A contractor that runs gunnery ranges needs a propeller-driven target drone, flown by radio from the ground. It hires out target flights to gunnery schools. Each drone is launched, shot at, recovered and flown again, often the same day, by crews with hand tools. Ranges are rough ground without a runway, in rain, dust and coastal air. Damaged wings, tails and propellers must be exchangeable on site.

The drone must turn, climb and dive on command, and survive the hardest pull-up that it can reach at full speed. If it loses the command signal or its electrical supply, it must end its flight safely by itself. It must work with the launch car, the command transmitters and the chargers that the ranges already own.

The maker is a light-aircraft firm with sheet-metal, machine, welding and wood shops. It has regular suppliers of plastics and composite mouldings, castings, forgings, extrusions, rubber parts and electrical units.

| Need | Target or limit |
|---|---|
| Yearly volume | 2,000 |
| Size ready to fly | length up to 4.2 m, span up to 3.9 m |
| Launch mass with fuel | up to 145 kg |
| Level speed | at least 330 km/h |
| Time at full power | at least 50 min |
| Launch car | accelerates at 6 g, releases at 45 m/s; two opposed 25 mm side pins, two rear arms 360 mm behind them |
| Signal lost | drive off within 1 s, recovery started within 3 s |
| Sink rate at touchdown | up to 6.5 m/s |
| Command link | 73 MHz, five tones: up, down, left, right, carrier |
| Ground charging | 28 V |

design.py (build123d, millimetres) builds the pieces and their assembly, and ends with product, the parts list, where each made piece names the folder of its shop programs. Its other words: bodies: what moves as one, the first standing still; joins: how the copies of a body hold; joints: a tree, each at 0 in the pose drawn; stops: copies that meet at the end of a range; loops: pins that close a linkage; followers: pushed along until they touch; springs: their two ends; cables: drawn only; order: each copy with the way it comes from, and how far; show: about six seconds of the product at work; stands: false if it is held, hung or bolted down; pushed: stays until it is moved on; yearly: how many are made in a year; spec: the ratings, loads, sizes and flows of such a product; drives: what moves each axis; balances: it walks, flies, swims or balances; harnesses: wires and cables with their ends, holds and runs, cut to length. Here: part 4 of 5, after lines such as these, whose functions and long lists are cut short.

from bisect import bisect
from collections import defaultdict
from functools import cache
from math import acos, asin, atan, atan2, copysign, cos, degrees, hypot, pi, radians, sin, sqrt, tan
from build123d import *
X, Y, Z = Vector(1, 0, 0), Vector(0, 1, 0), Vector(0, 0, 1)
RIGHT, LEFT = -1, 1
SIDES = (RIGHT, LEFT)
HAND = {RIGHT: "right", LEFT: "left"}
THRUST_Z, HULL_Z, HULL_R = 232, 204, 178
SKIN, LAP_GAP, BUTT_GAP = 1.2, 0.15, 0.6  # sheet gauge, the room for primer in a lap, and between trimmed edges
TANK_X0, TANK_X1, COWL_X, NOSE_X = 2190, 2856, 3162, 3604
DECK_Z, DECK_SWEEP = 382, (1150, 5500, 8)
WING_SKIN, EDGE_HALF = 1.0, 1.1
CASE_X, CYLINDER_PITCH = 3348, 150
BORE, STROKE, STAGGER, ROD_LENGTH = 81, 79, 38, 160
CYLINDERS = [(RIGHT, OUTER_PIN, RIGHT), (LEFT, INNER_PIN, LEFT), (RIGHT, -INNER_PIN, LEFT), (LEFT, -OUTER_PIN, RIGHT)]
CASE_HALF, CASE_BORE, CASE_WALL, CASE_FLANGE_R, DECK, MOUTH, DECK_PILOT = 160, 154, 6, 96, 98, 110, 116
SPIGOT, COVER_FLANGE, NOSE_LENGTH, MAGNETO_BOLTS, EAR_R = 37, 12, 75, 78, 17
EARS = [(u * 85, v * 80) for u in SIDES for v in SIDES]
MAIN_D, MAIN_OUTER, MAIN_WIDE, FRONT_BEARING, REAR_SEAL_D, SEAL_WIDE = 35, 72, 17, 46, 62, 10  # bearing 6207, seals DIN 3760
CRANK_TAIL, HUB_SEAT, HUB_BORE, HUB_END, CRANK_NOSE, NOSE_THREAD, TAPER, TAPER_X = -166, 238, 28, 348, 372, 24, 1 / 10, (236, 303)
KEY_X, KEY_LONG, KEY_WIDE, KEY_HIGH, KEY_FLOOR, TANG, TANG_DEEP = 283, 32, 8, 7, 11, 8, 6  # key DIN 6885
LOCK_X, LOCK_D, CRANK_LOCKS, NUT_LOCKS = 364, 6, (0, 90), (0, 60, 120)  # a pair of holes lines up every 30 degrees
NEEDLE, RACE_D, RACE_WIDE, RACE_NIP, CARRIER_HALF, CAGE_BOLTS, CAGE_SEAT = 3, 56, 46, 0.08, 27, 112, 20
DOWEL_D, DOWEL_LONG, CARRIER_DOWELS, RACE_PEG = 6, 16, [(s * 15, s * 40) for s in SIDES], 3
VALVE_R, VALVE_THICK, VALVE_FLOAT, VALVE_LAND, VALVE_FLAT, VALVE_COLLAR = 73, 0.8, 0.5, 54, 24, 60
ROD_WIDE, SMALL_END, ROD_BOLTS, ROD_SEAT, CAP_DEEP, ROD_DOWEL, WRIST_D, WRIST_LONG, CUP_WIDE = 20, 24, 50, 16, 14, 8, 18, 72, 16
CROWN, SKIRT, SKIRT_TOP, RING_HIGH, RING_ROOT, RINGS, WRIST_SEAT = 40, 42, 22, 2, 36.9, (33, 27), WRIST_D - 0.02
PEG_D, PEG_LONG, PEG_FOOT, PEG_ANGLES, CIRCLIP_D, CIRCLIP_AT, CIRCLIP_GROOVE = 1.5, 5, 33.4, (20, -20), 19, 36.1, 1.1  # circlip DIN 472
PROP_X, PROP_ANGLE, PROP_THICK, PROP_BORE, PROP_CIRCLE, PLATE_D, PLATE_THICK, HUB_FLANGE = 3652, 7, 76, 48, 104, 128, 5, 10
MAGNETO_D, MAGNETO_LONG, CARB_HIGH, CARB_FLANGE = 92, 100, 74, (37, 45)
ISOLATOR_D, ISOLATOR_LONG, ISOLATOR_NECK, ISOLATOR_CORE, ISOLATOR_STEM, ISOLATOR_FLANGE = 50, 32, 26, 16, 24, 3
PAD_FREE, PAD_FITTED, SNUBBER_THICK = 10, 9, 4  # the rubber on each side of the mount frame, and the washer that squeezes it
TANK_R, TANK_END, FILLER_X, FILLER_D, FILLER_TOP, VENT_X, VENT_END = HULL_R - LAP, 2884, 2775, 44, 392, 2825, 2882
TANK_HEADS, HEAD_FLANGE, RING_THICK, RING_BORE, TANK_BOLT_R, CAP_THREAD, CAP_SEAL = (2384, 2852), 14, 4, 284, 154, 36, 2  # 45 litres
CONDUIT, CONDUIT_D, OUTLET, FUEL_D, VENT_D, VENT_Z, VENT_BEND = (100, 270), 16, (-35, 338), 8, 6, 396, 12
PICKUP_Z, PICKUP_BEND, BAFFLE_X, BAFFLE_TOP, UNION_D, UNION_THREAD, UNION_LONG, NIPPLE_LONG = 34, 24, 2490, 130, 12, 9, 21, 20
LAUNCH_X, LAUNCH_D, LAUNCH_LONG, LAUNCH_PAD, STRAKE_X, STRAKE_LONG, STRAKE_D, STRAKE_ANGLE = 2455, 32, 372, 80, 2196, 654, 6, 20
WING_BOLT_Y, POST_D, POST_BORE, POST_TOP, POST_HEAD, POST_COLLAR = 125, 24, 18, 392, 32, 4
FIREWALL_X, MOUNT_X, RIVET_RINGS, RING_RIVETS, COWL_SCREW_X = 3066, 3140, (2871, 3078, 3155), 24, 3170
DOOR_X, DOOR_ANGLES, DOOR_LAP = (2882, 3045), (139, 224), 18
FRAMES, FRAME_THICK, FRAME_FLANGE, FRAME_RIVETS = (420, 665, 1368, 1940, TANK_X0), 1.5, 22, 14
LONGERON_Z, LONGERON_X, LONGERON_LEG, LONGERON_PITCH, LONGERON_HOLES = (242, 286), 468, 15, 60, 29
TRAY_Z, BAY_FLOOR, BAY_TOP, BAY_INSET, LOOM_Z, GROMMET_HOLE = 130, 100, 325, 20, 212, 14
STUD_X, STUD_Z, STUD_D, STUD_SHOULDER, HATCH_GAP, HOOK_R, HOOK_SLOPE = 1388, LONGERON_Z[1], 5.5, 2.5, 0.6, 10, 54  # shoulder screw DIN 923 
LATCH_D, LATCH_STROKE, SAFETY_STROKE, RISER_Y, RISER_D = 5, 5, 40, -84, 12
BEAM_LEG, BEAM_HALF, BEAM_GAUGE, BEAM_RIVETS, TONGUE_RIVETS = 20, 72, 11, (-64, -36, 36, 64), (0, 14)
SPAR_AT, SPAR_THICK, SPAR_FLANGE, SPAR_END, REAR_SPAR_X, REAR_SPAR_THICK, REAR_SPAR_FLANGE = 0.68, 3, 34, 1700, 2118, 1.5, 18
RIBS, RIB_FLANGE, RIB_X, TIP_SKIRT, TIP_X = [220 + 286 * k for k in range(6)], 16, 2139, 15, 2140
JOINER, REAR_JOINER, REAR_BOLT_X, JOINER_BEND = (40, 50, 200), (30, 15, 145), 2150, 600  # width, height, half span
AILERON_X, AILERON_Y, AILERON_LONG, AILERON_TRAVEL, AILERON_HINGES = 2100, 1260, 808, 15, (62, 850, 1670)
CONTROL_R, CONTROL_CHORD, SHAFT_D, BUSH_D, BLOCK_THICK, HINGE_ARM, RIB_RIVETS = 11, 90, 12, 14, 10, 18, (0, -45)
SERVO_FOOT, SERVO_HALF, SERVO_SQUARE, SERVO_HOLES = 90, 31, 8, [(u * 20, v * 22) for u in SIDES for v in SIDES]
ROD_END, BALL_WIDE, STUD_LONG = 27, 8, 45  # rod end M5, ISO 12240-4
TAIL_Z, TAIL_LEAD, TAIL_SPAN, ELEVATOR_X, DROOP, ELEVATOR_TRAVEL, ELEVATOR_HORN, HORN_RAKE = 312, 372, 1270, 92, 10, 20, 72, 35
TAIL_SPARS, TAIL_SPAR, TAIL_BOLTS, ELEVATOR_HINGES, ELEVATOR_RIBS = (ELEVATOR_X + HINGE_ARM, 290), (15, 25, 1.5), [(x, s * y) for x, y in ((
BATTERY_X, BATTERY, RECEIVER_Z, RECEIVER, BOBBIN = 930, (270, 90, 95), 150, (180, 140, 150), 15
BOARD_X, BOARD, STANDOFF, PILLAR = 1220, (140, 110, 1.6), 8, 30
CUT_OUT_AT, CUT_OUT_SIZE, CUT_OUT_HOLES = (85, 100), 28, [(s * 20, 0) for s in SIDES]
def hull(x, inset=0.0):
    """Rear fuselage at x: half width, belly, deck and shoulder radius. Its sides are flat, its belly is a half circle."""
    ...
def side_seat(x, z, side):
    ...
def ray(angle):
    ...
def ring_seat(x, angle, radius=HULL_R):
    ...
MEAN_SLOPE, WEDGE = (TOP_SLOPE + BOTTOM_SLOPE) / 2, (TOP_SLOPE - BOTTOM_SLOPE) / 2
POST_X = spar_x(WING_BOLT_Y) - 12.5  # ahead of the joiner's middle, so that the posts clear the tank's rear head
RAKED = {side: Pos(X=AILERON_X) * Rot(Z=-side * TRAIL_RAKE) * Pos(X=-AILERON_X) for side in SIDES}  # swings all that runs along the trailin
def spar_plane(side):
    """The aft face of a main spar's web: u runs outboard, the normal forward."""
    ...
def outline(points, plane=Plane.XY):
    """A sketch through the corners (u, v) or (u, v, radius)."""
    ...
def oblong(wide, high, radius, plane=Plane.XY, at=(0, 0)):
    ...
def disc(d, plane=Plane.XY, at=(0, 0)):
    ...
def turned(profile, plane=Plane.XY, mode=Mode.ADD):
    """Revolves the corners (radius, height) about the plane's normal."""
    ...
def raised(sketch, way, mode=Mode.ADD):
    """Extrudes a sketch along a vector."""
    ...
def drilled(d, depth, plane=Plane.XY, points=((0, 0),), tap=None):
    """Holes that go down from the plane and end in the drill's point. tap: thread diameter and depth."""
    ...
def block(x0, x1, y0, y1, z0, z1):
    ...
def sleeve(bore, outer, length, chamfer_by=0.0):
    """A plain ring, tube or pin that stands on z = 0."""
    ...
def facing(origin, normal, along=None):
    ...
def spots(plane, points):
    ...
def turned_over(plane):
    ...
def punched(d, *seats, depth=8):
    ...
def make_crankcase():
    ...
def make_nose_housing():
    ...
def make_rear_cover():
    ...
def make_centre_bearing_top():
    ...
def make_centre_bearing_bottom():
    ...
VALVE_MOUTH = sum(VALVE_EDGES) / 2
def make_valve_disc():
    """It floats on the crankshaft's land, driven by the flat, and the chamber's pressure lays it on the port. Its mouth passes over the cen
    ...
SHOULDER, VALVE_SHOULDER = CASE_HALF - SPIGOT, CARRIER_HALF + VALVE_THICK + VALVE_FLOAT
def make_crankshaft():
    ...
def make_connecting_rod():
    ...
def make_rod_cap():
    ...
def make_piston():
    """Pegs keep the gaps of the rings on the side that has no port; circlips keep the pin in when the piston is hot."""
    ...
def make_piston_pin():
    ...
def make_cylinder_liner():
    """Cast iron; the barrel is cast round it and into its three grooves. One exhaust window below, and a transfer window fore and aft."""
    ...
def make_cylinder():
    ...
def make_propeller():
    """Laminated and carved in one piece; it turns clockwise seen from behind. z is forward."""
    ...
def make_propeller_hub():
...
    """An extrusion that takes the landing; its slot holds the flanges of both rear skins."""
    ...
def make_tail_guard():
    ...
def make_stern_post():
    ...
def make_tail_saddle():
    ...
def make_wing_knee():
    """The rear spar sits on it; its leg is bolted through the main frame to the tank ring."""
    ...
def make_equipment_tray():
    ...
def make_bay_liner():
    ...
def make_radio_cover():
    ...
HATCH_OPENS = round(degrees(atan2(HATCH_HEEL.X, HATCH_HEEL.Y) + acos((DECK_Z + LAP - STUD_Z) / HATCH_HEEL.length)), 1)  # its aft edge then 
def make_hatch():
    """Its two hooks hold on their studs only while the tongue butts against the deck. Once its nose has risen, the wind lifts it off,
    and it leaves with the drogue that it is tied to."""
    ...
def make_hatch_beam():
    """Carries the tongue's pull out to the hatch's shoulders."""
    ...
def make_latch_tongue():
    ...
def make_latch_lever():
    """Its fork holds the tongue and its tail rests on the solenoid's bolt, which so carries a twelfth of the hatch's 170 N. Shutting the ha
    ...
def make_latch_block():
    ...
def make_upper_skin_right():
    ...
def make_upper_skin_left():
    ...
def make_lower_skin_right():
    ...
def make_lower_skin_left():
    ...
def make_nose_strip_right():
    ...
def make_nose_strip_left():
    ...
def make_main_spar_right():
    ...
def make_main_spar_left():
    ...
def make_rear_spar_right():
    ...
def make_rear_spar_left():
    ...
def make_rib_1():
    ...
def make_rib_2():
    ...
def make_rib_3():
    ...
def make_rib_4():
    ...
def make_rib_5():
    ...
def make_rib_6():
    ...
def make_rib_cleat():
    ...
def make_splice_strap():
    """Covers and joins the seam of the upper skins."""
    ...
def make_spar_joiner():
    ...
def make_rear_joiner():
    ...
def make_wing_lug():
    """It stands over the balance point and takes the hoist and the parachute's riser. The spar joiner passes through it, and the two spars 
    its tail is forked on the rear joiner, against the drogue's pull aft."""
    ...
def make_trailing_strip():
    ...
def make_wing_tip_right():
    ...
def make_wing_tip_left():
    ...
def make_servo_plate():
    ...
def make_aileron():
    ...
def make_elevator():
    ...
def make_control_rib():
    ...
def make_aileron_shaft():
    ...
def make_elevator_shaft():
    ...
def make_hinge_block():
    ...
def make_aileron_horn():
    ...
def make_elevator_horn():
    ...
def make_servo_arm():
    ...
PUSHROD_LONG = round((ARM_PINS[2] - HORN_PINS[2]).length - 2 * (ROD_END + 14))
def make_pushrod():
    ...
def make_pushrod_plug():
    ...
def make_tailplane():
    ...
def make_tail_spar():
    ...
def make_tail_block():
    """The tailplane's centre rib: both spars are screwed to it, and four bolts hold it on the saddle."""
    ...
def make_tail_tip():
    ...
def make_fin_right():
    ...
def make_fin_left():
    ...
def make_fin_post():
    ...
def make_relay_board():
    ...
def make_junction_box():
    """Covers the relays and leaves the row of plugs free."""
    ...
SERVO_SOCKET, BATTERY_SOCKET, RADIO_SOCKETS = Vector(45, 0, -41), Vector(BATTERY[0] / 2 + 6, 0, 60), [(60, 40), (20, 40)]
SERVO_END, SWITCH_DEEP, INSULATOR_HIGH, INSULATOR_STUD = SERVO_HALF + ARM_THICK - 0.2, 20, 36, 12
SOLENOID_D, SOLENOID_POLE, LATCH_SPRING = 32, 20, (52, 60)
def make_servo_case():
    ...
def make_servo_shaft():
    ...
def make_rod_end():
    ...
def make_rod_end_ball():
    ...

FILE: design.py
def make_solenoid():
    r, (seat, collar) = LATCH_D / 2 + 0.04, LATCH_SPRING
    stop = collar + 2 + LATCH_STROKE
    with BuildPart() as body:
        turned([(r, -9), (6, -9), (6, 0), (SOLENOID_D / 2, 0), (SOLENOID_D / 2, seat), (11, seat), (11, stop + 2), (2, stop + 2), (2, stop), (9, stop), (9, seat),
                (6.04, seat), (6.04, SOLENOID_POLE), (r, SOLENOID_POLE)])
    return body.part


def make_latch_bolt():
    """Held out by the coil; its spring draws it from under the lever when the current fails."""
    r, tip, collar = LATCH_D / 2, LEVER.origin.X - LATCH.origin.X - 1.5, LATCH_SPRING[1]
    with BuildPart() as bolt:
        turned([(0, tip), (r - 1, tip), (r, tip + 1.5), (r, SOLENOID_POLE), (6, SOLENOID_POLE), (6, collar), (8.5, collar), (8.5, collar + 2), (0, collar + 2)])
    return bolt.part


def make_latch_spring():
    return sleeve(13, 15, LATCH_SPRING[1] - LATCH_SPRING[0])


def make_safety_bush():
    with BuildPart() as bush:
        turned([(LATCH_D / 2 + 0.03, -14), (6, -14), (6, 0), (8, 0), (8, 2), (LATCH_D / 2 + 0.03, 2)])
    return bush.part


def make_safety_pin():
    """It lies under the lever's tail while the drone is switched off, and is pulled on the catapult."""
    r = LATCH_D / 2
    with BuildPart() as pin:
        turned([(0, -33), (r - 1, -33), (r, -31), (r, 2), (4, 2), (4, 8), (7, 10), (7, 13), (0, 13)])
    return pin.part


def make_ignition_relay():
    with BuildPart() as relay:
        raised(oblong(CUT_OUT_SIZE + 24, CUT_OUT_SIZE, 5), Z * FRAME_THICK)
        raised(oblong(CUT_OUT_SIZE, CUT_OUT_SIZE, 3), Z * CUT_OUT_SIZE)
        raised(disc(12), Z * -6)  # the coil's pins
        punched(4.5, *spots(Plane.XY, CUT_OUT_HOLES))
    return relay.part


def make_charging_socket():
    with BuildPart() as socket:
        turned([(0, -SWITCH_DEEP), (8, -SWITCH_DEEP), (8, -SKIN), (6, -SKIN), (6, 8), (4, 8), (4, -4), (0, -4)])
        raised(oblong(60, 24, 3, Plane.XY.offset(-SWITCH_DEEP), (10, 0)), Z * 15)  # step-up regulator, between the longerons
    return socket.part


PACK_X, PACK_TOP, PILOT_X, PILOT_D = (1435, 1890), 368, 1720, 80


def make_parachute():
    floor = BAY_FLOOR + FRAME_THICK
    section = lambda x, y: outline([(-y, floor, 25), (y, floor, 25), (y, PACK_TOP, 65), (-y, PACK_TOP, 65)], Plane.YZ.offset(x))
    with BuildPart() as pack:
        loft([section(x, hull(x)[0] - BAY_INSET - 2) for x in PACK_X])
        fillet(pack.faces().filter_by(Axis.X).edges(), 15)
        raised(disc(PILOT_D, Plane.XY.offset(PACK_TOP - 1), (PILOT_X, 0)), Z * (DECK_Z + HATCH_GAP - PACK_TOP + 1))  # the drogue's spring bears on the hatch
    return pack.part


def make_battery():
    long, wide, high = BATTERY
    with BuildPart() as battery:
        raised(oblong(long, wide, 6), Z * high)
        raised(oblong(long + 34, 68, 6), Z * 4)
        raised(disc(16, facing(BATTERY_SOCKET, X)), X * -6)
        drilled(5.5, 5, Plane.XY.offset(4), BATTERY_HOLES)
    return battery.part


def make_receiver():
    wide, high, deep = RECEIVER
    with BuildPart() as receiver:
        raised(oblong(wide, high, 8), Z * deep)
        raised(oblong(wide + 44, 110, 8), Z * 2)
        raised([disc(14, Plane.XY.offset(deep), at) for at in RADIO_SOCKETS], Z * 6)
        drilled(5.5, 3, Plane.XY.offset(2), BOBBIN_HOLES)
    return receiver.part


def make_bobbin():
    with BuildPart() as bobbin:
        turned([(2.5, 0), (10, 0), (10, BOBBIN), (2.5, BOBBIN), (2.5, BOBBIN - 6.5), (0, BOBBIN - 6.5), (0, 7), (2.5, 7)])
    return bobbin.part


def make_master_switch():
    with BuildPart() as switch:
        add(block(-12, 12, -8, 8, -SWITCH_DEEP, -SKIN))
        turned([(0, -SKIN), (6, -SKIN), (6, 8), (2, 8), (3, 24, 2.5), (0, 24)])
    return switch.part


def make_insulator():
    with BuildPart() as insulator:
        turned([(0, -INSULATOR_STUD), (2.5, -INSULATOR_STUD), (2.5, 0), (8, 0), (5, INSULATOR_HIGH - 3), (2.5, INSULATOR_HIGH - 3), (2.5, INSULATOR_HIGH + 3), (0, INSULATOR_HIGH + 3)])
    return insulator.part


def make_cap_seal():
    return sleeve(CAP_THREAD + 0.3, FILLER_D, CAP_SEAL)


def make_fuel_filter():
    (inlet, outlet), r = FILTER_ENDS, UNION_D / 2
    with BuildPart() as strainer:
        turned([(3, inlet), (r, inlet), (r, inlet + 12), (16, inlet + 12, 4), (16, -SKIN), (r, -SKIN), (r, outlet), (3, outlet)])
    return strainer.part


def make_hose_end():
    """A union nut, and the ferrule that is swaged on the hose; z = 0 is its seat."""
    with BuildPart() as fitting:
        with BuildSketch(Plane.XY.offset(-UNION_THREAD)):
            RegularPolygon(8.5, 6, major_radius=False)
        extrude(amount=UNION_THREAD + 3)
        raised(disc(15), Z * UNION_LONG)
        drilled(6, UNION_THREAD + UNION_LONG, facing(Z * -UNION_THREAD, -Z), tap=(UNION_D, UNION_THREAD))
    return fitting.part


def make_loom_clip():
    with BuildPart() as clip:
        add(block(-6, 6, -5, 14, 0, 1.5))
        turned([(3.9, -6), (5.4, -6), (5.4, 6), (3.9, 6)], facing((0, 14, 5.5), X, Y))
        punched(RIVET_HOLE, Plane.XY)
    return clip.part


# ======== Standard parts

def hexagon(flats, high):
    add(Solid.extrude(outline([(flats / sqrt(3) * cos(k * pi / 3), flats / sqrt(3) * sin(k * pi / 3)) for k in range(6)]), Z * high))


def screw(d, length, head, socket=0):
    with BuildPart() as body:
        turned([(0, -length), (d / 2 - 0.5, -length), (d / 2, 0.5 - length), *head, (0, head[-1][1])])
        if socket:
            with BuildSketch(Plane.XY.offset(head[-1][1])):
                RegularPolygon(socket / 2, 6, major_radius=False)
            extrude(amount=-0.45 * d, mode=Mode.SUBTRACT)
    return body.part


def make_cap_screw(d, length):
    across, socket = {5: (8.5, 4), 6: (10, 5), 8: (13, 6), 10: (16, 8)}[d]
    return screw(d, length, [(d / 2, 0), (across / 2, 0), (across / 2, 0.9 * d), (across / 2 - 0.1 * d, d)], socket)


def make_button_screw(d, length):
    across, socket = {3: (5.7, 2), 4: (7.6, 2.5), 5: (9.5, 3), 6: (10.5, 4)}[d]
    return screw(d, length, [(d / 2, 0), (across / 2, 0), (across / 2, 0.1 * d), (0.42 * across, 0.33 * d), (0.26 * across, 0.55 * d)], socket)


def make_keel_screw(length):
    return screw(5, length, [(2.5, -3.1), (5.6, 0)], 3)


def make_shoulder_screw():
    with BuildPart() as body:
        add(screw(4, 6, [(2, 0), (STUD_D / 2, 0), (STUD_D / 2, STUD_SHOULDER), (4.25, STUD_SHOULDER), (4.25, STUD_SHOULDER + 2.4)]))
        add(block(-5, 5, -0.5, 0.5, STUD_SHOULDER + 1.2, 6), mode=Mode.SUBTRACT)
    return body.part


def make_panel_screw():
    with BuildPart() as body:
        turned([(0, -9.5), (0.4, -9.5), (2.1, -6.1), (2.1, 0), (4, 0), (4, 2), (2.6, 3.5), (0, 3.5)])
        add([block(-2, 2, -0.4, 0.4, 1.8, 4), block(-0.4, 0.4, -2, 2, 1.8, 4)], mode=Mode.SUBTRACT)
    return body.part


def make_propeller_bolt(length):
    with BuildPart() as bolt:
        add(screw(8, length, [(4, 0)]))
        hexagon(13, 5.3)
    return bolt.part


def make_nut(d, flats, high, collar=0.0):
    with BuildPart() as nut:
        hexagon(flats, high)
        if collar:
            raised(disc(0.9 * flats), Z * (high + collar))
        drilled(d, 20, Plane.XY.offset(12))
    return nut.part


def make_clinch_nut(d, shank, across, high):
    with BuildPart() as nut:
        turned([(d / 2, -0.9), (shank / 2, -0.9), (shank / 2, 0), (across / 2, 0), (across / 2, high), (d / 2, high)])
    return nut.part


def make_pillar():
    with BuildPart() as pillar:
        hexagon(5.5, PILLAR)
        raised(disc(3), Z * -6)
        drilled(3, 8, Plane.XY.offset(PILLAR))
    return pillar.part


def make_grommet():
    r, t = GROMMET_HOLE / 2, FRAME_THICK / 2
    with BuildPart() as grommet:
        turned([(r - 3, -t - 2), (r + 1.5, -t - 2), (r + 1.5, -t), (r, -t), (r, t), (r + 1.5, t), (r + 1.5, t + 2), (r - 3, t + 2)])
    return grommet.part


def make_solid_rivet(grip):
    head = [(RIVET_D / 2, 0), (2.8, 0), (2.3, 0.9), (1.2, 1.7), (0, 1.92)]
    with BuildPart() as body:
        turned(head + [(r, -grip - z) for r, z in head[::-1]])
    return body.part


def make_blind_rivet(grip):
    with BuildPart() as body:
        turned([(RIVET_D / 2, 0), (3, 0), (1.6, 0.8), (0, 0.8), (0, -grip - 1.8), (RIVET_D / 2, -grip - 1.8), (2.3, -grip), (RIVET_D / 2, -grip)])
    return body.part


def make_wedge_rivet(grip):
    """Squeezed through a wedge, so each head leans with its skin."""
    with BuildPart() as body:
        raised(disc(RIVET_D, Plane.XY.offset(0.3)), Z * (-grip - 0.6))
        for way, z in ((1, 0), (-1, -grip)):
            turned([(0, 0), (3, 0), (1.8, 0.8), (0, 0.8)], facing(Z * z, (Z * way).rotate(Axis.Y, -way * WEDGE), Y))
    return body.part


def standard(name, finish="zinc steel"):
    return {"bought": name, "finish": finish}


def bought(name, material, finish, grams, *threads, **words):
    return {"bought": name, "material": material, "finish": finish, "grams": grams, "threads": list(threads), **words}


def thread(male, d, pitch, start, run):
    return {"male": male, "d": d, "pitch": pitch, "from": list(Vector(start)), "to": list(Vector(start) + run)}


RED, WHITE, BLACK, STEEL, ALLOY = "#dc1e14 paint", "white paint", "black paint", "mild steel S235", "aluminium 6061-T6"
CONTROL_GRIP = [2 * (CONTROL_R / cos(radians(WEDGE)) + x * tan(radians(WEDGE))) for x in RIB_RIVETS]
# name: what is bought, and the function and sizes that draw it
FASTENERS = {
    **{f"Cap screw M{d}x{n}": (standard(f"ISO4762 M{d}x{n}"), make_cap_screw, d, n)
       for d, lengths in {5: (10, 14, 16, 40), 6: (12, 16, 22, 30), 8: (20, 25, 35, 70), 10: (20,)}.items() for n in lengths},
    "Cap screw M10x30": (standard("ISO4762 M10x30 10.9"), make_cap_screw, 10, 30),
    **{f"Button screw M{d}x{n}": (standard(f"ISO7380 M{d}x{n}"), make_button_screw, d, n) for d, n in ((3, 6), (4, 6), (5, 8), (5, 12), (6, 45))},
    **{f"{name} rivet": (standard(f"RIVET {RIVET_D}x{grip}", RED) | {"material": "aluminium 5052-H32", "set": True}, make_solid_rivet, grip)
       for name, grip in {"Lap": 2.7, "Frame": 3, "Mount": 5.4, "Main": 5.3, "Heavy": 4.5, "Tongue": 4.7, "Web": 5, "Keel": 15, "Fin": 18.2, "Cleat": 5.6}.items()},
    **{f"{name} rivet": (bought(f"aircraft rivet 3.2, set from one side, grip {grip}", "aluminium 5052-H32", RED, 0.2, set=True), make_blind_rivet, grip)
       for name, grip in {"Rib": 2.4, "Wing": 2.7, "Spar": 4.4}.items()},
    **{f"{name} rivet": (bought(f"aircraft rivet 3.2, squeezed, grip {grip:.0f}", "aluminium 5052-H32", RED, 0.4, set=True), make_wedge_rivet, grip)
       for name, grip in {"Shaft": CONTROL_GRIP[0], "Control": CONTROL_GRIP[1], "Edge": 2 * (STRIP_AT * tan(radians(WEDGE)) + EDGE_HALF)}.items()},
    "Bolt M8x90": (standard("ISO4017 M8x90"), make_propeller_bolt, 90),
    "Keel screw": (standard("ISO10642 M5x35", RED), make_keel_screw, 35),
    "Cover screw": (standard("ISO7380 M4x6", RED), make_button_screw, 4, 6),
    "Keel cross bolt": (standard("ISO7380 M5x25", RED), make_button_screw, 5, 25),
    "Shoulder screw": (bought("slotted shoulder screw DIN 923 M4 x 2.5", "steel C45", "zinc steel", 2, thread(True, 4, 0.7, (0, 0, 0), Z * -6)), make_shoulder_screw),
    "Hose end": (bought("swaged hose end with union nut M12 x 1", ALLOY, "aluminium", 12, thread(False, UNION_D, 1, (0, 0, 0), Z * -UNION_THREAD)), make_hose_end),
    "Washer M6": (standard("ISO7089 M6"), sleeve, 6.4, 12, 1.6),
    "Panel screw": (standard("TAPPING 4.2x9.5", RED), make_panel_screw),
    "Lock nut M5": (standard("ISO7040 M5"), make_nut, 5, 8, 4.7, 1.5),
    "Thin nut M5": (standard("ISO4035 M5"), make_nut, 5, 8, 2.5),
    "Panel nut M12": (standard("ISO4035 M12x1"), make_nut, 12, 18, 6),
    "Clinch nut M4": (standard("CLINCH M4"), make_clinch_nut, 4, 5.4, 7.9, 2),
    "Clinch nut M5": (standard("CLINCH M5"), make_clinch_nut, 5, 6.4, 8.7, 2),
    "Clinch nut M6": (standard("CLINCH M6"), make_clinch_nut, 6, 8.7, 11, 4),
    "Washer M5": (standard("ISO7089 M5"), sleeve, 5.3, 10, 1),
    "Standoff": (standard("STANDOFF M3x8"), sleeve, 3, 4.2, STANDOFF),
    "Ring peg": (bought("grooved pin 1.5 x 5, DIN 1473", "steel C45", "steel", 0.07), sleeve, 0, PEG_D, PEG_LONG),
    "Dowel": (standard(f"ISO2338 {DOWEL_D}x{DOWEL_LONG}", "steel"), sleeve, 0, DOWEL_D, DOWEL_LONG, 0.6),
    "Dowel sleeve": (bought("hardened and ground dowel sleeve 8 x 6.2 x 8", "bearing steel 100Cr6", "steel", 1.2), sleeve, 6.2, ROD_DOWEL, ROD_DOWEL, 0.3),
    "Rebound ring": (bought(f"rebound ring {ISOLATOR_D} x {PAD_FREE} of the engine mount, 70 Shore", "rubber NBR", "black rubber", 22), make_rebound_ring),
    "Snubbing washer": (bought(f"snubbing washer 10.5 x {ISOLATOR_D} x {SNUBBER_THICK}", STEEL, "zinc steel", 59), sleeve, 10.5, ISOLATOR_D, SNUBBER_THICK),
    "Circlip": (bought("circlip DIN 472 18 x 1", "spring steel", "blackened steel", 0.7, flexible=True), make_circlip),
    "Horn pin": (bought("coiled roll pin 3 x 18", "spring steel", "blackened steel", 0.7), sleeve, 1.6, 3, 18, 0.3),
    "Pillar": (bought("chassis pillar M3 x 30", "brass C360", "brass", 6, thread(True, 3, 0.5, (0, 0, 0), Z * -6), thread(False, 3, 0.5, Z * PILLAR, Z * -8)), make_pillar),
    "Grommet": (bought("grommet 8 x 14", "rubber CR", "black rubber", 1), make_grommet),
}


# ======== Assembly

def copies(piece, places):
    return [(place.location if isinstance(place, Plane) else place) * piece for place in places]


def fitted(fastener):
    _, make, *sizes = FASTENERS[fastener]
    return copies(make(*sizes), SEATS[fastener])


BEARINGS = [CRANK.offset(SHOULDER), CRANK_AFT.offset(SHOULDER), CRANK.offset(CASE_HALF + FRONT_BEARING)]
LONGERONS = [turned_over(side_seat(LONGERON_MIDDLE, z, side)).location * Pos(0, -LONGERON_LEG / 2, SKIN) for side in SIDES for z in LONGERON_Z]
LINKS = [facing((a + b) / 2, a - b) for a, b in zip(ARM_PINS, HORN_PINS)]
SERVO_SHAFTS = [arm.offset(-SERVO_HALF).location * Rot(Z=ARM_CLOCK) * Rot(X=90) for arm in ARMS[1:]]
STRINGER_PLACES = {name: [turned_over(seat).location * Pos(0, -LONGERON_LEG / 2, SKIN + 0.17) for seat in seats] for name, seats in STRINGER_SEATS.items()}

if __name__ == "__main__":
    assembly = Compound(children=[
        ENGINE * make_crankcase(),  # Crankcase-1
        CRANK.offset(CASE_HALF).location * make_nose_housing(),  # Nose housing-1
        CRANK_AFT.offset(CASE_HALF).location * make_rear_cover(),  # Rear cover-1
        ENGINE * make_centre_bearing_top(),  # Centre bearing top-1
        ENGINE * Rot(X=180) * make_centre_bearing_bottom(),  # Centre bearing bottom-1
        ENGINE * make_crankshaft(),  # Crankshaft-1
        *copies(make_valve_disc(), [facing((CASE_X + s * (CARRIER_HALF + VALVE_SHOULDER) / 2 - VALVE_THICK / 2, 0, THRUST_Z), X, Y * s) for s in SIDES]),  # Valve disc
        *copies(make_connecting_rod(), BIG_ENDS),  # Connecting rod
        *copies(make_rod_cap(), [end.location * Rot(Z=180) for end in BIG_ENDS]),  # Rod cap
        *copies(make_piston(), PISTONS),  # Piston
        *copies(make_piston_pin(), [end.location * Pos(0, ROD_LENGTH, -WRIST_LONG / 2) for end in BIG_ENDS]),  # Piston pin

        *copies(make_cylinder_liner(), DECKS),  # Cylinder liner
        *copies(make_cylinder(), DECKS),  # Cylinder
        PROPELLER.location * make_propeller(),  # Propeller-1
        CRANK.offset(HUB_SEAT).location * make_propeller_hub(),  # Propeller hub-1
        PROPELLER.offset(PROP_THICK / 2).location * make_hub_plate(),  # Hub plate-1
        CRANK.offset(HUB_END).location * make_starter_nut(),  # Starter nut-1
        *copies(make_main_bearing_inner(), BEARINGS),  # Main bearing inner
        *copies(make_main_bearing_outer(), BEARINGS),  # Main bearing outer
        CRANK.offset(CASE_HALF + NOSE_LENGTH - SEAL_WIDE).location * make_front_seal(),  # Front seal-1
        CRANK_AFT.offset(SHOULDER + MAIN_WIDE + 1).location * make_rear_seal(),  # Rear seal-1
        *copies(make_big_end_rollers(), [end.location * Rot(Z=a) for a in (0, 180) for end in BIG_ENDS]),  # Big end rollers
        *copies(make_centre_rollers(), [CRANK.location * Rot(Z=a) for a in (-90, 90)]),  # Centre rollers
        *copies(make_centre_race(), [CRANK.location * Rot(Z=a) for a in (0, 180)]),  # Centre race
        *copies(make_small_end_bearing(), [end.location * Pos(0, ROD_LENGTH, -CUP_WIDE / 2) for end in BIG_ENDS]),  # Small end bearing
        *copies(make_piston_ring(), [piston.offset(z + 0.02).location * Rot(Z=a) for z, a in zip(RINGS, PEG_ANGLES) for piston in PISTONS]),  # Piston ring
        *copies(make_spark_plug(), PLUGS),  # Spark plug
        *copies(make_plug_elbow(), PLUGS),  # Plug elbow
        MAGNETO.location * make_magneto(),  # Magneto-1
        MAGNETO.location * make_magneto_rotor(),  # Magneto rotor-1
        CARBURETTOR.location * make_carburettor(),  # Carburettor-1
        CARBURETTOR.location * Pos(NEEDLE_X, 0, CARB_HIGH) * make_mixture_needle(),  # Mixture needle-1
        *copies(make_isolator(), spots(MAGNETO, EARS)),  # Isolator
        ENGINE * Pos(KEY_X, 0, KEY_FLOOR) * make_hub_key(),  # Hub key-1
        ENGINE * Pos(LOCK_X, 0, -22.5) * make_nut_pin(),  # Nut pin-1
        make_tank_shell(),  # Tank shell-1
        make_rear_tank_head(),  # Rear tank head-1
        make_front_tank_head(),  # Front tank head-1
        make_tank_ring(),  # Tank ring-1
        facing((TANK_HEADS[0] - 12, *CONDUIT), X).location * make_conduit(),  # Conduit-1
        make_outlet_pipe(),  # Outlet pipe-1
        NIPPLE.location * make_outlet_nipple(),  # Outlet nipple-1
        make_tank_baffle(),  # Tank baffle-1
        facing((LAUNCH_X, -LAUNCH_LONG / 2, HULL_Z), Y).location * make_launch_tube(),  # Launch tube-1
        *copies(make_launch_doubler(), [ring_seat(LAUNCH_X, a, TANK_R) for a in (180, 0)]),  # Launch doubler
        *copies(make_strake(), [facing(ring_seat(STRAKE_X, 270 + s * STRAKE_ANGLE, TANK_R + STRAKE_D / 2).origin, X) for s in SIDES]),  # Strake
        make_vent_pipe(),  # Vent pipe-1
        Pos(FILLER_X, 0, FILLER_TOP) * make_filler_neck(),  # Filler neck-1
        Pos(FILLER_X, 0, FILLER_TOP) * make_cap_seal(),  # Cap seal-1
        Pos(FILLER_X, 0, FILLER_TOP + 0.85 * CAP_SEAL) * make_filler_cap(),  # Filler cap-1
        *copies(make_wing_post(), [Pos(POST_X, s * WING_BOLT_Y, POST_TOP) * Rot(Z=90 - 90 * s) for s in SIDES]),  # Wing post
        *copies(make_post_head(), [Pos(POST_X, s * WING_BOLT_Y, POST_TOP) for s in SIDES]),  # Post head
        make_forward_skin(),  # Forward skin-1
        make_side_door(),  # Side door-1
        make_door_stiffener(),  # Door stiffener-1
        *copies(make_long_stringer(), STRINGER_PLACES["long"]),  # Long stringer
        *copies(make_short_stringer(), STRINGER_PLACES["short"]),  # Short stringer
        make_firewall(),  # Firewall-1
        make_mount_frame(),  # Mount frame-1
        make_nose_lug(),  # Nose lug-1
        make_cowl(),  # Cowl-1
        make_chin(),  # Chin-1
        *copies(make_nose_strap(), STRAPS),  # Nose strap
        make_nose_skid(),  # Nose skid-1
        make_rear_skin_right(),  # Rear skin right-1
        make_rear_skin_left(),  # Rear skin left-1
        make_fin_frame(),  # Fin frame-1
        make_tray_frame(),  # Tray frame-1
        make_servo_frame(),  # Servo frame-1
        make_latch_frame(),  # Latch frame-1
        make_main_frame(),  # Main frame-1
        *copies(make_longeron(), LONGERONS),  # Longeron
        *copies(make_launch_cleat(), [seat.location * Rot(Z=90 - 90 * s) * Pos(Y=-CLEAT_GAUGE) for seat, s in zip(CLEATS, SIDES)]),  # Launch cleat
        *copies(make_cleat_doubler(), CLEATS),  # Cleat doubler
        make_sill_strip_right(),  # Sill strip right-1
        make_sill_strip_left(),  # Sill strip left-1
        make_keel(),  # Keel-1
        make_tail_guard(),  # Tail guard-1
        make_stern_post(),  # Stern post-1
        make_tail_saddle(),  # Tail saddle-1
        *copies(make_wing_knee(), [Pos(Y=s * WING_BOLT_Y) for s in SIDES]),  # Wing knee
        make_equipment_tray(),  # Equipment tray-1
        make_bay_liner(),  # Bay liner-1
        make_radio_cover(),  # Radio cover-1
        make_hatch(),  # Hatch-1
        HATCH_BEAM.location * Pos(Y=-BEAM_GAUGE) * make_hatch_beam(),  # Hatch beam-1
        make_latch_tongue(),  # Latch tongue-1
        LEVER.location * make_latch_lever(),  # Latch lever-1
        LATCH_BLOCK.location * make_latch_block(),  # Latch block-1
        make_upper_skin_right(),  # Upper skin right-1
        make_upper_skin_left(),  # Upper skin left-1
        make_lower_skin_right(),  # Lower skin right-1
        make_lower_skin_left(),  # Lower skin left-1
        make_nose_strip_right(),  # Nose strip right-1
        make_nose_strip_left(),  # Nose strip left-1
        make_main_spar_right(),  # Main spar right-1
        make_main_spar_left(),  # Main spar left-1
        RAKED[RIGHT] * make_rear_spar_right(),  # Rear spar right-1
        RAKED[LEFT] * make_rear_spar_left(),  # Rear spar left-1
        *copies(make_rib_1(), [Pos(Y=s * RIBS[0]) for s in SIDES]),  # Rib 1
        *copies(make_rib_2(), [Pos(Y=s * RIBS[1]) for s in SIDES]),  # Rib 2
        *copies(make_rib_3(), [Pos(Y=s * RIBS[2]) for s in SIDES]),  # Rib 3
        *copies(make_rib_4(), [Pos(Y=s * RIBS[3]) for s in SIDES]),  # Rib 4
        *copies(make_rib_5(), [Pos(Y=s * RIBS[4]) for s in SIDES]),  # Rib 5
        *copies(make_rib_6(), [Pos(Y=s * RIBS[5]) for s in SIDES]),  # Rib 6
        *copies(make_rib_cleat(), RIB_CLEATS[RIGHT] + RIB_CLEATS[LEFT]),  # Rib cleat
        make_splice_strap(),  # Splice strap-1
        make_spar_joiner(),  # Spar joiner-1
        make_rear_joiner(),  # Rear joiner-1
        make_wing_lug(),  # Wing lug-1
        *copies(make_trailing_strip(), [TRAILING_EDGE[s] * Pos(Y=s * STRIP_Y) for s in SIDES]),  # Trailing strip
        make_wing_tip_right(),  # Wing tip right-1
        make_wing_tip_left(),  # Wing tip left-1
        make_servo_plate(),  # Servo plate-1
        *copies(make_aileron(), [AILERON[s] * Pos(Y=s * AILERON_Y) for s in SIDES]),  # Aileron
        ELEVATOR * make_elevator(),  # Elevator-1
        *copies(make_control_rib(), CONTROL_RIBS),  # Control rib
        *copies(make_aileron_shaft(), [AILERON[RIGHT] * Rot(X=180), AILERON[LEFT]]),  # Aileron shaft
        ELEVATOR * make_elevator_shaft(),  # Elevator shaft-1
        *copies(make_hinge_block(), HINGES),  # Hinge block
        *copies(sleeve(SHAFT_D + 0.06, BUSH_D, BLOCK_THICK, 0.3), [at * Rot(X=90) * Pos(Z=-BLOCK_THICK / 2) for at in HINGES]),  # Hinge bush
        *copies(make_aileron_horn(), HORNS[:2]),  # Aileron horn
        HORNS[2] * make_elevator_horn(),  # Elevator horn-1
        *copies(make_servo_arm(), ARMS),  # Servo arm
        LINKS[2].offset(-PUSHROD_LONG / 2).location * make_pushrod(),  # Pushrod-1
        *copies(make_pushrod_plug(), [end.offset(PUSHROD_LONG / 2) for end in (LINKS[2], turned_over(LINKS[2]))]),  # Pushrod plug
        *copies(screw(5, STUD_LONG, [(2.5, 0)]), [link.offset(STUD_LONG / 2) for link in LINKS[:2]]),  # Link stud
        *copies(make_rod_end(), ROD_ENDS),  # Rod end
        *copies(make_rod_end_ball(), BALLS),  # Rod end ball
        Pos(SERVOS[0]) * make_servo_case(),  # Servo case-1
        Pos(SERVOS[1]) * make_servo_case(),  # Slow servo case-1
        SERVO_SHAFTS[0] * make_servo_shaft(),  # Servo shaft-1
        SERVO_SHAFTS[1] * make_servo_shaft(),  # Slow servo shaft-1
        make_tailplane(),  # Tailplane-1
        *copies(make_tail_spar(), [Pos(x, 0, TAIL_Z) for x in TAIL_SPARS]),  # Tail spar
        Pos(Z=TAIL_Z) * make_tail_block(),  # Tail block-1
        *copies(make_tail_tip(), [Pos(0, s * TAIL_PANEL, TAIL_Z) * Rot(X=90 - 90 * s) for s in SIDES]),  # Tail tip
        make_fin_right(),  # Fin right-1
        make_fin_left(),  # Fin left-1
        make_fin_post(),  # Fin post-1
        BOARD_PLANE.location * make_relay_board(),  # Relay board-1
        BOARD_PLANE.offset(BOARD[2] + PILLAR).location * make_junction_box(),  # Junction box-1
        LATCH.location * make_solenoid(),  # Solenoid-1
        LATCH.location * make_latch_bolt(),  # Latch bolt-1
        LATCH.offset(LATCH_SPRING[0]).location * make_latch_spring(),  # Latch spring-1
        SAFETY.location * make_safety_bush(),  # Safety bush-1
        SAFETY.location * make_safety_pin(),  # Safety pin-1
        CUT_OUT.location * make_ignition_relay(),  # Ignition relay-1
        make_parachute(),  # Parachute-1
        Pos(BATTERY_X, 0, TRAY_Z + FRAME_THICK) * make_battery(),  # Battery-1
        RADIO.location * make_receiver(),  # Receiver-1
        *copies(make_bobbin(), BOBBINS),  # Bobbin
        SWITCH.location * make_master_switch(),  # Master switch-1
        CHARGE.location * make_charging_socket(),  # Charging socket-1
        *copies(make_insulator(), INSULATORS),  # Insulator
        FILTER_SEAT.location * make_fuel_filter(),  # Fuel filter-1
        *copies(make_loom_clip(), CLIPS),  # Loom clip
        *fitted("Cap screw M5x10"),  # Cap screw M5x10
        *fitted("Cap screw M5x14"),  # Cap screw M5x14
        *fitted("Cap screw M5x16"),  # Cap screw M5x16
        *fitted("Cap screw M5x40"),  # Cap screw M5x40
        *fitted("Cap screw M6x12"),  # Cap screw M6x12
        *fitted("Cap screw M6x16"),  # Cap screw M6x16
        *fitted("Cap screw M6x22"),  # Cap screw M6x22
        *fitted("Cap screw M6x30"),  # Cap screw M6x30
        *fitted("Cap screw M8x20"),  # Cap screw M8x20
        *fitted("Cap screw M8x25"),  # Cap screw M8x25
        *fitted("Cap screw M8x35"),  # Cap screw M8x35
        *fitted("Cap screw M8x70"),  # Cap screw M8x70
        *fitted("Cap screw M10x20"),  # Cap screw M10x20
        *fitted("Cap screw M10x30"),  # Cap screw M10x30
        *fitted("Button screw M3x6"),  # Button screw M3x6
        *fitted("Button screw M4x6"),  # Button screw M4x6
        *fitted("Button screw M5x8"),  # Button screw M5x8
        *fitted("Button screw M5x12"),  # Button screw M5x12
        *fitted("Button screw M6x45"),  # Button screw M6x45
        *fitted("Lap rivet"),  # Lap rivet
        *fitted("Frame rivet"),  # Frame rivet
        *fitted("Mount rivet"),  # Mount rivet
        *fitted("Main rivet"),  # Main rivet
        *fitted("Heavy rivet"),  # Heavy rivet
        *fitted("Tongue rivet"),  # Tongue rivet
        *fitted("Web rivet"),  # Web rivet
        *fitted("Keel rivet"),  # Keel rivet
        *fitted("Fin rivet"),  # Fin rivet
        *fitted("Cleat rivet"),  # Cleat rivet
        *fitted("Rib rivet"),  # Rib rivet
        *fitted("Wing rivet"),  # Wing rivet
        *fitted("Spar rivet"),  # Spar rivet
        *fitted("Shaft rivet"),  # Shaft rivet
        *fitted("Control rivet"),  # Control rivet
        *fitted("Edge rivet"),  # Edge rivet
        *fitted("Bolt M8x90"),  # Bolt M8x90
        *fitted("Keel screw"),  # Keel screw
        *fitted("Panel screw"),  # Panel screw
        *fitted("Cover screw"),  # Cover screw
        *fitted("Lock nut M5"),  # Lock nut M5
        *fitted("Thin nut M5"),  # Thin nut M5
        *fitted("Panel nut M12"),  # Panel nut M12
        *fitted("Clinch nut M5"),  # Clinch nut M5
        *fitted("Clinch nut M4"),  # Clinch nut M4
        *fitted("Clinch nut M6"),  # Clinch nut M6
        *fitted("Washer M5"),  # Washer M5
        *fitted("Washer M6"),  # Washer M6
        *fitted("Keel cross bolt"),  # Keel cross bolt
        *fitted("Shoulder screw"),  # Shoulder screw
        *fitted("Hose end"),  # Hose end
        *fitted("Standoff"),  # Standoff
        *fitted("Horn pin"),  # Horn pin
        *fitted("Ring peg"),  # Ring peg
        *fitted("Dowel"),  # Dowel
        *fitted("Dowel sleeve"),  # Dowel sleeve
        *fitted("Rebound ring"),  # Rebound ring
        *fitted("Snubbing washer"),  # Snubbing washer
        *fitted("Circlip"),  # Circlip
        *fitted("Pillar"),  # Pillar
        *fitted("Grommet"),  # Grommet
    ])


# ======== Order of assembly

def named(piece, *numbers):
    return [f"{piece}-{k}" for k in numbers]


def seam(*names):
    return [copy for name in names for copy, _ in SEAMS[name]]


def one(name):
    return name if name[0] == "@" or name.rpartition("-")[2].isdigit() else name + "-1"


def put(what, way=None, travel=0):
    return {"put": [one(name) for name in ([what] if isinstance(what, str) else what)], **({"from": list(way), "travel": travel} if way else {})}


def driven(*names):
    """The steps that put in the fasteners of these seams, one for each direction."""
    steps = defaultdict(list)
    for name in names:
        for copy, seat in SEAMS[name]:
            steps[name, tuple(round(v, 3) for v in seat.z_dir)].append(copy)
    longest = lambda batch: max([20, *[size for copy in batch for size in FASTENERS[copy.rpartition("-")[0]][2:]]])
    return [put(batch, way, longest(batch) + 2) for (_, way), batch in steps.items()]


def reached(name, back, way_out):
    """Fasteners that are brought in through an opening: drawn back along their axes, then by the points way_out(place)."""
    steps = []
    for copy, seat in SEAMS[name]:
        points = [seat.origin, seat.offset(back).origin, *map(Vector, way_out(seat.offset(back).origin))]
        steps.append({"put": [copy], "path": [list(b - a) for a, b in zip(points, points[1:])]})
    return steps


by_door = lambda at: [(sum(DOOR_X) / 2, y, HULL_Z) for y in (0, -250)]
by_mount = lambda at: [(x, 0, THRUST_Z) for x in (at.X, CASE_X)]


def group(name, *steps):
    return {"group": name, "steps": list(steps)}


BANKS = [(k, Y * side, X * copysign(1, x)) for k, (side, x, _) in enumerate(CYLINDERS, 1)]
bearing = lambda k: named("Main bearing inner", k) + named("Main bearing outer", k)
rolled_in = lambda name, k, out: {**put(name, out, 200), "turn": {"at": list(BIG_ENDS[k - 1].origin), "axis": list(X), "angle": 180}}  # laid on the crankpin and rolled round behind it
ENGINE_ORDER = [
    group("carrier", put("Centre bearing bottom"), *driven("carrier dowels")),
    group("crank", put("Crankshaft"), *[{"put": [f"Valve disc-{k}"], "path": [list(X * -s * 20), list(ray(VALVE_MOUTH) * -s * 100)]} for k, s in enumerate(SIDES, 1)],
          put("Centre rollers-1", Z, 90), put("Centre rollers-2", -Z, 90), put("Centre race-1", -Y, 90), put("Centre race-2", Y, 90),
          put("@carrier", -Z, 90), put("Centre bearing top", Z, 90), *driven("centre bearing"), put(bearing(1), X, 260), put(bearing(2), -X, 60)),
    *[step for k, out, _ in BANKS for step in (
        group(f"rod {k}", put(f"Connecting rod-{k}"), put(f"Small end bearing-{k}", X, 30), *driven(f"rod dowels {k}")),
        group(f"piston {k}", put(f"Piston-{k}"), *driven(f"pegs {k}", f"inner circlip {k}"), put(f"Piston ring-{k + 4}", out, 20), put(f"Piston ring-{k}", out, 20)),
        group(f"cylinder {k}", put(f"Cylinder liner-{k}"), put(f"Cylinder-{k}", out, 170)))],  # cast round its liner
    group("engine", put("Crankcase"), put("@crank", X, 350), *driven("locating screw"),
          *[step for k, out, _ in BANKS for step in (rolled_in(f"Big end rollers-{k + 4}", k, out), rolled_in(f"Rod cap-{k}", k, out),
                                                     put(f"Big end rollers-{k}", out, 200), put(f"@rod {k}", out, 200), *driven(f"rod {k}"))],
          put("Nose housing", X, 260), *driven("nose housing"), put(bearing(3), X, 180), put("Front seal", X, 160),
          put("Rear cover", -X, 80), *driven("rear cover"), put("Rear seal", -X, 60),
          *[step for k, out, end in BANKS for step in (put(f"@piston {k}", out, 120), put(f"Piston pin-{k}", end, 200), *driven(f"outer circlip {k}"))],
          *[step for k, out, _ in BANKS for step in (put(f"@cylinder {k}", out, 200), *driven(f"cylinder {k}"), put(f"Spark plug-{k}", out, 40), put(f"Plug elbow-{k}", out, 30))],
          put(["Magneto", "Magneto rotor"], -X, 40), *driven("magneto"), put("Carburettor", Z, 40), *driven("carburettor", "carburettor union"))]

FRONT_ORDER = [
    group("tank ring", put("Tank ring"), *driven("tank nuts")),
    *[group(f"post {k}", put(f"Wing post-{k}"), put(f"Post head-{k}", Z, 40)) for k in (1, 2)],
    group("tank", put("Tank shell"), put("@post 1", Z, 330), put("@post 2", Z, 330), put("Rear tank head", -X, 200), put("Outlet pipe", X, 520), put("Tank baffle", X, 420),
          put("Front tank head", X, 80), put("Conduit", X, 540), put("Outlet nipple", X, 80), put("Launch tube", Y, 380), put("Launch doubler-1", -Y, 30), put("Launch doubler-2", Y, 30), put("Filler neck", Z, 20), put("Vent pipe", Z, 20),
          put(named("Strake", 1, 2), -Z, 30), put("@tank ring", -X, 20), *driven("tank union")),
    group("firewall", put("Firewall"), put("Fuel filter", -X, 40), *driven("filter", "filter unions", "grommets firewall")),
    group("mount", put("Mount frame"), put(named("Isolator", 1, 2, 3, 4), X, 40), *driven("rebound rings", "snubbers", "isolators"), put("Ignition relay", X, 50), *driven("ignition relay")),
    group("forward skin", put("Forward skin"), put([*named("Long stringer", 1, 2), "Door stiffener"], X, 300), *driven("long stringers", "door stiffener", "door nuts")),
    group("centre section", put("@tank"), put("@forward skin", X, 60), *driven("tank shell"), put("@firewall", X, 190), *driven("firewall"),
          *[{"put": [f"Short stringer-{k}"], "path": [list(seat.z_dir * -10), list(X * 90)]} for k, seat in enumerate(STRINGER_SEATS["short"], 1)], *driven("short stringers"),
          put("@mount", X, 60), *driven("mount frame"), put("Nose lug", Z, 50), *reached("nose lug", 20, by_mount), *driven("nose lug nuts")),
    group("chin", put("Chin"), put("Nose skid", -Z, 50), *driven("skid"), *[put(f"Nose strap-{k}", -s.z_dir, 20) for k, s in enumerate(STRAPS, 1)], *driven("chin straps"))]


def link_order(k, name, middle, horn, side):
    """Link k with its two rod ends, pinned to its horn."""
    way, nuts = LINKS[k - 1].z_dir, seam("link nuts")
    eye = lambda n, s: put(named("Rod end", n) + named("Rod end ball", n), way * s, 20)
    return [group(name + " link", *middle, put(nuts[2 * k - 2], way, 20), put(nuts[2 * k - 1], -way, 20), eye(2 * k - 1, 1), eye(2 * k, -1)),
            group(name + " horn", put(horn), *driven(name + " horn washer"), put(f"@{name} link", HINGE_AXES[k - 1] * -side, 20), *driven(name + " horn pin"))]


def arm_order(k, name):
    out = ARMS[k - 1].z_dir
    return [put(f"Servo arm-{k}", out, 20), *driven(name + " arm", name + " arm washer")]


WINGS, RIB_NUMBERS = [(k, HAND[side], side) for k, side in enumerate(SIDES, 1)], range(1, len(RIBS) + 1)
WING_ORDER = [
    *[group(f"hinge {k}", put(f"Hinge block-{k}"), put(f"Hinge bush-{k}", Plane(at).y_dir, 20)) for k, at in enumerate(HINGES, 1)],
    *[step for k, hand, side in WINGS for step in (
        *link_order(k, hand + " aileron", [put(f"Link stud-{k}")], f"Aileron horn-{k}", side),
        group(hand + " aileron", put(f"Aileron-{k}"), *[put(f"Control rib-{3 * k - i}", HINGE_AXES[k - 1], AILERON_LONG + 10) for i in (2, 1, 0)], *driven(hand + " aileron")))],
    group("aileron servo", put(["Servo case-1", "Servo shaft-1"]), *arm_order(1, "right aileron"), *arm_order(2, "left aileron")),
    group("rear spar", put("Rear joiner"), put(["Rear spar right", "Rear spar left"], -X, 40), *driven("rear joiner"), put("Servo plate", -X, 20), *driven("servo plate"),
          *[put(f"@hinge {k}", -X, 20) for k in range(1, 7)], *driven("root hinges", "hinges right", "hinges left"),
          *[step for k, hand, side in WINGS for step in (*[put(f"@{hand} aileron{part}", Z.cross(HINGE_AXES[k - 1]), 60) for part in ("", " horn")],
                                                         put(f"Aileron shaft-{k}", HINGE_AXES[k - 1] * side, SPAR_END), *driven(hand + " aileron shaft", hand + " aileron horn"))],
          put("@aileron servo", -X, 120), *driven("aileron servo", "right aileron arm pin", "left aileron arm pin")),
    *[group(f"rib {n} {hand}", put(f"Rib {n}-{k}"), put(f"Rib cleat-{len(RIBS) * (k - 1) + n}", Y, 30), *driven(f"rib cleat {n} {hand}")) for k, hand, _ in WINGS for n in RIB_NUMBERS],
    group("wing", put("Spar joiner"), put("Wing lug", spar_plane(LEFT).x_dir, JOINER[2] + 10), put(["Main spar right", "Main spar left"], X, 40), *driven("joiner"),
          *[put(f"@rib {n} {hand}", -X, 30) for _, hand, _ in WINGS for n in RIB_NUMBERS], *driven("ribs right", "ribs left"),
          put(["Lower skin right", "Lower skin left"], -Z, 60), put("@rear spar", (-X).rotate(Axis.Y, 5), 160),
          put(["Nose strip right", "Nose strip left", *named("Trailing strip", 1, 2)], Z, 80), *driven("lower skin right", "lower skin left"),
          put(["Upper skin right", "Upper skin left"], Z, 120), *driven("upper skin right", "upper skin left", "trailing edge right", "trailing edge left"),
          put("Splice strap", Z, 60), *driven("splice"),
          *[step for _, hand, side in WINGS for step in (put("Wing tip " + hand, Y * side, 30), *driven("tip " + hand))])]

TAIL_ORDER = [
    *link_order(3, "elevator", [put("Pushrod"), put("Pushrod plug-1", LINKS[2].z_dir, 30), put("Pushrod plug-2", -LINKS[2].z_dir, 30)], "Elevator horn", LEFT),
    group("elevator", put("Elevator"), *[put(f"Control rib-{k}", Y * (1 if k > 9 else -1), TAIL_SPAN / 2) for k in range(7, 13)], *driven("elevator")),
    group("tail frame", put("Tail spar-1"), *[put(f"@hinge {k}", -X, 20) for k in (7, 8, 9)], *driven("elevator hinges"), put("Tail block", X, 30), put("Tail spar-2", X, 30), *driven("tail block")),
    group("tailplane", put("Tailplane"), put("@tail frame", -X, 220), *driven("tailplane"),
          put("Tail tip-1", -Y, 30), put("Tail tip-2", Y, 30), *driven("tail tips")),
    group("fin", put("Fin right"), put("Fin post", Y, 30), put("Fin left", Y, 30), *driven("fin post"), put("Fin frame", X, 30), *driven("fin")),
    group("elevator servo", put(["Slow servo case-1", "Slow servo shaft-1"]), *arm_order(3, "elevator"))]

FUSELAGE_ORDER = [
    *[group(hand + " longeron", put(f"Longeron-{2 * k}"), *driven("stud nut " + hand)) for k, hand, _ in WINGS],
    *[group(hand + " side", put("Rear skin " + hand), put([f"Longeron-{2 * k - 1}", "Sill strip " + hand], Y * -side, 200), put(f"@{hand} longeron", Y * -side, 200),
            *driven("longerons " + hand, "sill " + hand, "stud " + hand),
            put(f"Cleat doubler-{k}", -CLEATS[k - 1].z_dir, 200), put(f"Launch cleat-{k}", CLEATS[k - 1].z_dir, 30), *driven("cleat " + hand),
            *[put(["Master switch", "Charging socket"], -SWITCH.z_dir, 110), put(named("Insulator", 1, 2), SWITCH.z_dir, 30), put("Safety bush", SAFETY.z_dir, 30),
              *driven("switch", "insulators", "safety bush")] * (side == LEFT)) for k, hand, side in WINGS],
    group("tray", put("Equipment tray"), *driven("tray nuts"), put(seam("standoffs"), -Z, 20), put("Relay board", Z, 40), *driven("board", "pillars"),
          put("Junction box", Z, 40), *driven("junction box")),
    group("latch", put("Latch block"), put("Latch lever", -X, 20), *driven("lever pivot", "lever guide")),
    group("latch frame", put("Latch frame"), put(["Solenoid", "Latch bolt", "Latch spring"], X, 40), put(named("Bobbin", 1, 2, 3, 4), X, 30),
          *driven("solenoid", "bobbins", "grommets frame 4"), put("@latch", -X, 20), *driven("latch block")),
    group("bay", put("Bay liner"), put(named("Loom clip", 1, 2, 3, 4), Y, 30), *driven("clips")),
    group("core", put("Servo frame"), *driven("grommets frame 3"), put("@tray", -X, 20), put("Tray frame", -X, 40), put("@bay", X, 40), put("@latch frame", X, 60),
          *driven("tray 2", "tray 3", "bay liner 3", "bay liner 4"), put("Receiver", X, 30), *driven("receiver"), put("@elevator servo", -X, 30), *driven("elevator servo")),
    group("main frame", put("Main frame"), put(named("Wing knee", 1, 2), -X, 30), *driven("knees")),
    group("hatch", put("Hatch"), put("Hatch beam", -Z, 60), put("Latch tongue", -Z, 60), *driven("tongue")),
    # The main frame is bolted on, and the loom laid, while the rear fuselage is still open.
    put("@centre section"), put("@main frame", -X, 40), *driven("tank", "knee feet"),
    put("@right side", -Y, 200), put("@core", Y, 340), put("@fin", Y, 200), put(["Stern post", "Tail saddle"], Y, 200),
    *driven("rear skin right", "stern right"), put("@left side", Y, 200), *driven("rear skin left", "stern left"),
    put("Keel", -Z, 40), *driven("keel", "keel cross bolts", "keel cross nuts"), put("Tail guard", -X, 40),
    *driven("keel bolts"), *reached("keel nuts", 20, lambda at: (by_door if at.X < FIREWALL_X else by_mount)(at)),
    put("@engine", X, 200), *driven("engine"), put("@chin", -Z, 250), put("Cowl", Z, 250), *driven("chin", "cowl", "cowl straps"), put("Mixture needle", Z, 60),
    put("Hub key", Z, 10), put("Propeller hub", X, 150), put("Propeller", X, 120), put("Hub plate", X, 50), *driven("propeller"), put("Starter nut", X, 40), put("Nut pin", Z, 60),
    put("Battery", Z, 280), put(seam("battery"), Z, 280), put("@tailplane", -X, 320),
    *[put(washer, Y * copysign(1, seat.origin.Y), 15) for washer, seat in SEAMS["tail washers"]], *driven("tail"),
    put("@elevator horn", -LINKS[2].z_dir, 1300), put("@elevator", -X, 60), put("Elevator shaft", Y, TAIL_SPAN + 10), *driven("elevator shaft", "elevator horn", "elevator arm pin"),
    put("@wing", Z, 150), *driven("wing"), put("Parachute", Z, 320),
    put("Radio cover", Z, 120), *driven("radio cover"),
    # The hatch is hooked on and swung shut; its tongue enters the open fork and swings the lever up.
    {**put("@hatch", X.rotate(Axis.Y, -HOOK_SLOPE - HATCH_OPENS), 120), "turn": {"at": [STUD_X, 0, STUD_Z], "axis": list(-Y), "angle": HATCH_OPENS - 1}},
    put("Safety pin", SAFETY.z_dir, SAFETY_STROKE), put("Side door", -Y, 80), *driven("door"), put("Cap seal", Z, 20), put("Filler cap", Z, 30)]

# ======== Wiring and hoses

def end(on, by, at, out, **words):
    return {"on": one(on), "by": by, "at": list(Vector(at)), "out": list(out), **words}


def lead(name, after, kind, d, first, last, points, length, **words):
    """A harness of one cable or hose."""
    return {"name": name, "after": one(after), "ends": {"a": first, "b": last}, "runs": [["a", length, *[list(Vector(p)) for p in points], "b"]],
            "cables": [{"kind": kind, "d": d, "from": "a", "to": "b", **words}]}


def plug_lead(k, length):
    """Over the rear cover, along the crankcase and out between the two cylinders of a side."""
    side, x, _ = CYLINDERS[k - 1]
    front, gap, plug = x > 0, CASE_X - side * STAGGER / 2 + copysign(6, x), PLUGS[k - 1]
    outlet = MAGNETO.from_local_coords((-side * LEAD_OUTLETS[front], OUTLET_HIGH, OUTLET_Z))
    way = [(CASE_X - CASE_HALF - 6, side * (20 if front else 42), 103 if front else 97), (gap - 55, side * (52 if front else 62), 92), (gap, side * 105, 84), (gap, side * 170, 58), (gap, side * 305, 46)]
    return lead(f"Plug lead {k}", "@engine", "1x1 ignition cable", 7, end("Magneto", "mould", outlet, X),
                end(f"Plug elbow-{k}", "mould", plug.from_local_coords((ELBOW_REACH, 0, PLUG_HIGH)), plug.x_dir), [(u, v, THRUST_Z + w) for u, v, w in way], length,
                cores=[[f"HT{k}", "1", "1", "black", 0.1]])


board_end = lambda ref: {"board": "Relay board-1", "ref": ref}
servo_end = lambda k: end(("Servo case", "Slow servo case")[k - 1], "M12 4", SERVOS[k - 1] + SERVO_SOCKET, -Z, exit=list(Y if k == 1 else -X))
hose_end = lambda k, on, **words: end(on, "fitting", UNIONS[k - 1].offset(UNION_LONG).origin, UNIONS[k - 1].z_dir, drawn=f"Hose end-{k}", **words)
radio_end = lambda k, by: end("Receiver", by, RADIO.from_local_coords((*RADIO_SOCKETS[k], RECEIVER[2] + 6)), X)
through = lambda at, way=X: [list(at + way * s * 12) for s in SIDES]
AERIAL_WAY = (INSULATORS[1].origin - INSULATORS[0].origin).normalized()
TONES = {"UP": "white", "DOWN": "grey", "LEFT": "blue", "RIGHT": "violet", "CARRIER": "yellow"}
# One rail: 28 V from the battery, through the master switch and fuse F1 (6.3 A), 4.7 A at most.
#   Receiver, 1.2 A: J2, main loom. Its five tone outputs work relays K1 to K5.
#   Elevator servo, 1.5 A: sent either way by K1 and K2; J3, elevator lead.
#   Aileron servo, 1.5 A: sent either way by K3 and K4; J4, main loom. Its plug lets the wing come off.
#     Each servo has a live feed besides, from which its cam switches run it back to neutral when the tone ends.
#   Latch solenoid, 0.45 A: fed by K5 until 2.4 s after the carrier is lost; J4, main loom.
#   Ignition relay, 25 mA: drops 0.6 s after the carrier is lost, and earths the magneto's primary; J4, main loom, through the conduit in the tank.
# The magneto feeds the four spark plugs by itself. The charging socket lies ahead of the master switch; its regulator raises the charger's 28 V to 34 V for the cells.
HARNESSES = [
    {"name": "Supply", "after": seam("battery")[0],
     "ends": {"battery": end("Battery", "Deutsch 2", Vector(BATTERY_X, 0, TRAY_Z + FRAME_THICK) + BATTERY_SOCKET, X, row=list(Y)), "board": board_end("J1"),
              **{name: end(piece, "solder", seat.offset(-SWITCH_DEEP).origin, -seat.z_dir, row=list(seat.x_dir), pitch=8)
                 for name, piece, seat in (("switch", "Master switch", SWITCH), ("charger", "Charging socket", CHARGE))}},
     "holds": {"fork": {"at": [1150, 36, 205], "along": [1, 0, 0]}},
     "runs": [["battery", 72, "fork", 56, "board"], ["switch", 100, "fork"], ["charger", 85, "fork"]],
     "wires": [["CELLS", "battery.1", "switch.1", "AWG18 red", 4.7], ["BATT", "switch.2", "board.1", "AWG18 red", 4.7], ["GND", "battery.2", "board.2", "AWG18 black", 4.7],
               ["CELLS", "charger.1", "switch.1", "AWG18 red", 1.5], ["GND", "charger.2", "board.3", "AWG18 black", 1.5]]},
    {"name": "Elevator lead", "after": "Battery-1", "ends": {"board": board_end("J3"), "servo": servo_end(2)},
     "runs": [{"via": ["board", 170, [1215, 30, 205], "servo"], "cover": "sleeve"}],
     "wires": [[net, f"board.{k}", f"servo.{k}", "AWG20 " + colour, 1.5] for k, (net, colour) in enumerate({"ELEV_A": "brown", "ELEV_B": "orange", "GND": "black", "+28V": "red"}.items(), 1)]},
    {"name": "Main loom", "after": "@core",
     "ends": {"tones": board_end("J2"), "loads": board_end("J4"), "receiver": radio_end(0, "M17 7") | {"fitted_in_place": True},
              "servo": servo_end(1) | {"fitted_in_place": True},
              "latch": end("Solenoid", "solder", LATCH.from_local_coords((0, -SOLENOID_D / 2, 44)), -Z, row=list(X), pitch=5),
              "ignition": end("Ignition relay", "solder", CUT_OUT.offset(-6).origin, -X, row=list(Z), pitch=5)},
     "holds": {**{f"clip {k}": {"by": f"Loom clip-{k}", "at": list(clip.from_local_coords((0, 14, 5.5))), "along": list(clip.x_dir)} for k, clip in enumerate(CLIPS, 1)},
               **{f"grommet {k}": {"by": f"Grommet-{k}", "at": list(GROMMETS[k - 1]), "along": list(X)} for k in (1, 2)},
               "aft fork": {"at": [1300, 78, 195], "along": [1, 0.3, 0.3]}, "fore fork": {"at": [2040, 135, 228], "along": [1, -0.2, 0.3]}},
     "runs": [["tones", 105, "aft fork"], ["loads", 75, "aft fork"],
              {"via": ["aft fork", 77, "grommet 1", 87, "clip 1", 138, "clip 2", 138, "clip 3", 138, "clip 4", 87, "grommet 2", 104, "fore fork"], "cover": "ties"},
              {"via": ["fore fork", 300, [2150, 105, 245], [2225, 85, 235], "receiver"], "cover": "sleeve"},
              {"via": ["fore fork", 185, [2095, 100, 270], "servo"], "cover": "sleeve"},
              {"via": ["fore fork", 150, [2065, 125, 255], [2010, 120, 258], "latch"], "cover": "twisted"},
              {"via": ["fore fork", 1295, *[[x, *CONDUIT] for x in (TANK_X0, *TANK_HEADS)], *through(GROMMETS[2]), [3098, 112, 225], [3098, 112, 140], "ignition"], "cover": "braid"}],
     "wires": [["+28V", "tones.1", "receiver.1", "AWG20 red", 1.2], ["GND", "tones.2", "receiver.2", "AWG20 black", 1.2],
               *[[net, f"tones.{k}", f"receiver.{k}", "AWG22 " + colour, 0.05] for k, (net, colour) in enumerate(TONES.items(), 3)],
               ["AIL_A", "loads.1", "servo.1", "AWG20 brown", 1.5], ["AIL_B", "loads.2", "servo.2", "AWG20 orange", 1.5],
               ["GND", "loads.7", "servo.3", "AWG20 black", 1.5], ["+28V", "loads.8", "servo.4", "AWG20 red", 1.5],
               ["LATCH", "loads.3", "latch.1", "AWG20 pink", 0.45], ["GND", "loads.4", "latch.2", "AWG20 black", 0.45],
               ["RUN", "loads.5", "ignition.1", "AWG22 green", 0.03], ["GND", "loads.6", "ignition.2", "AWG22 black", 0.03]]},
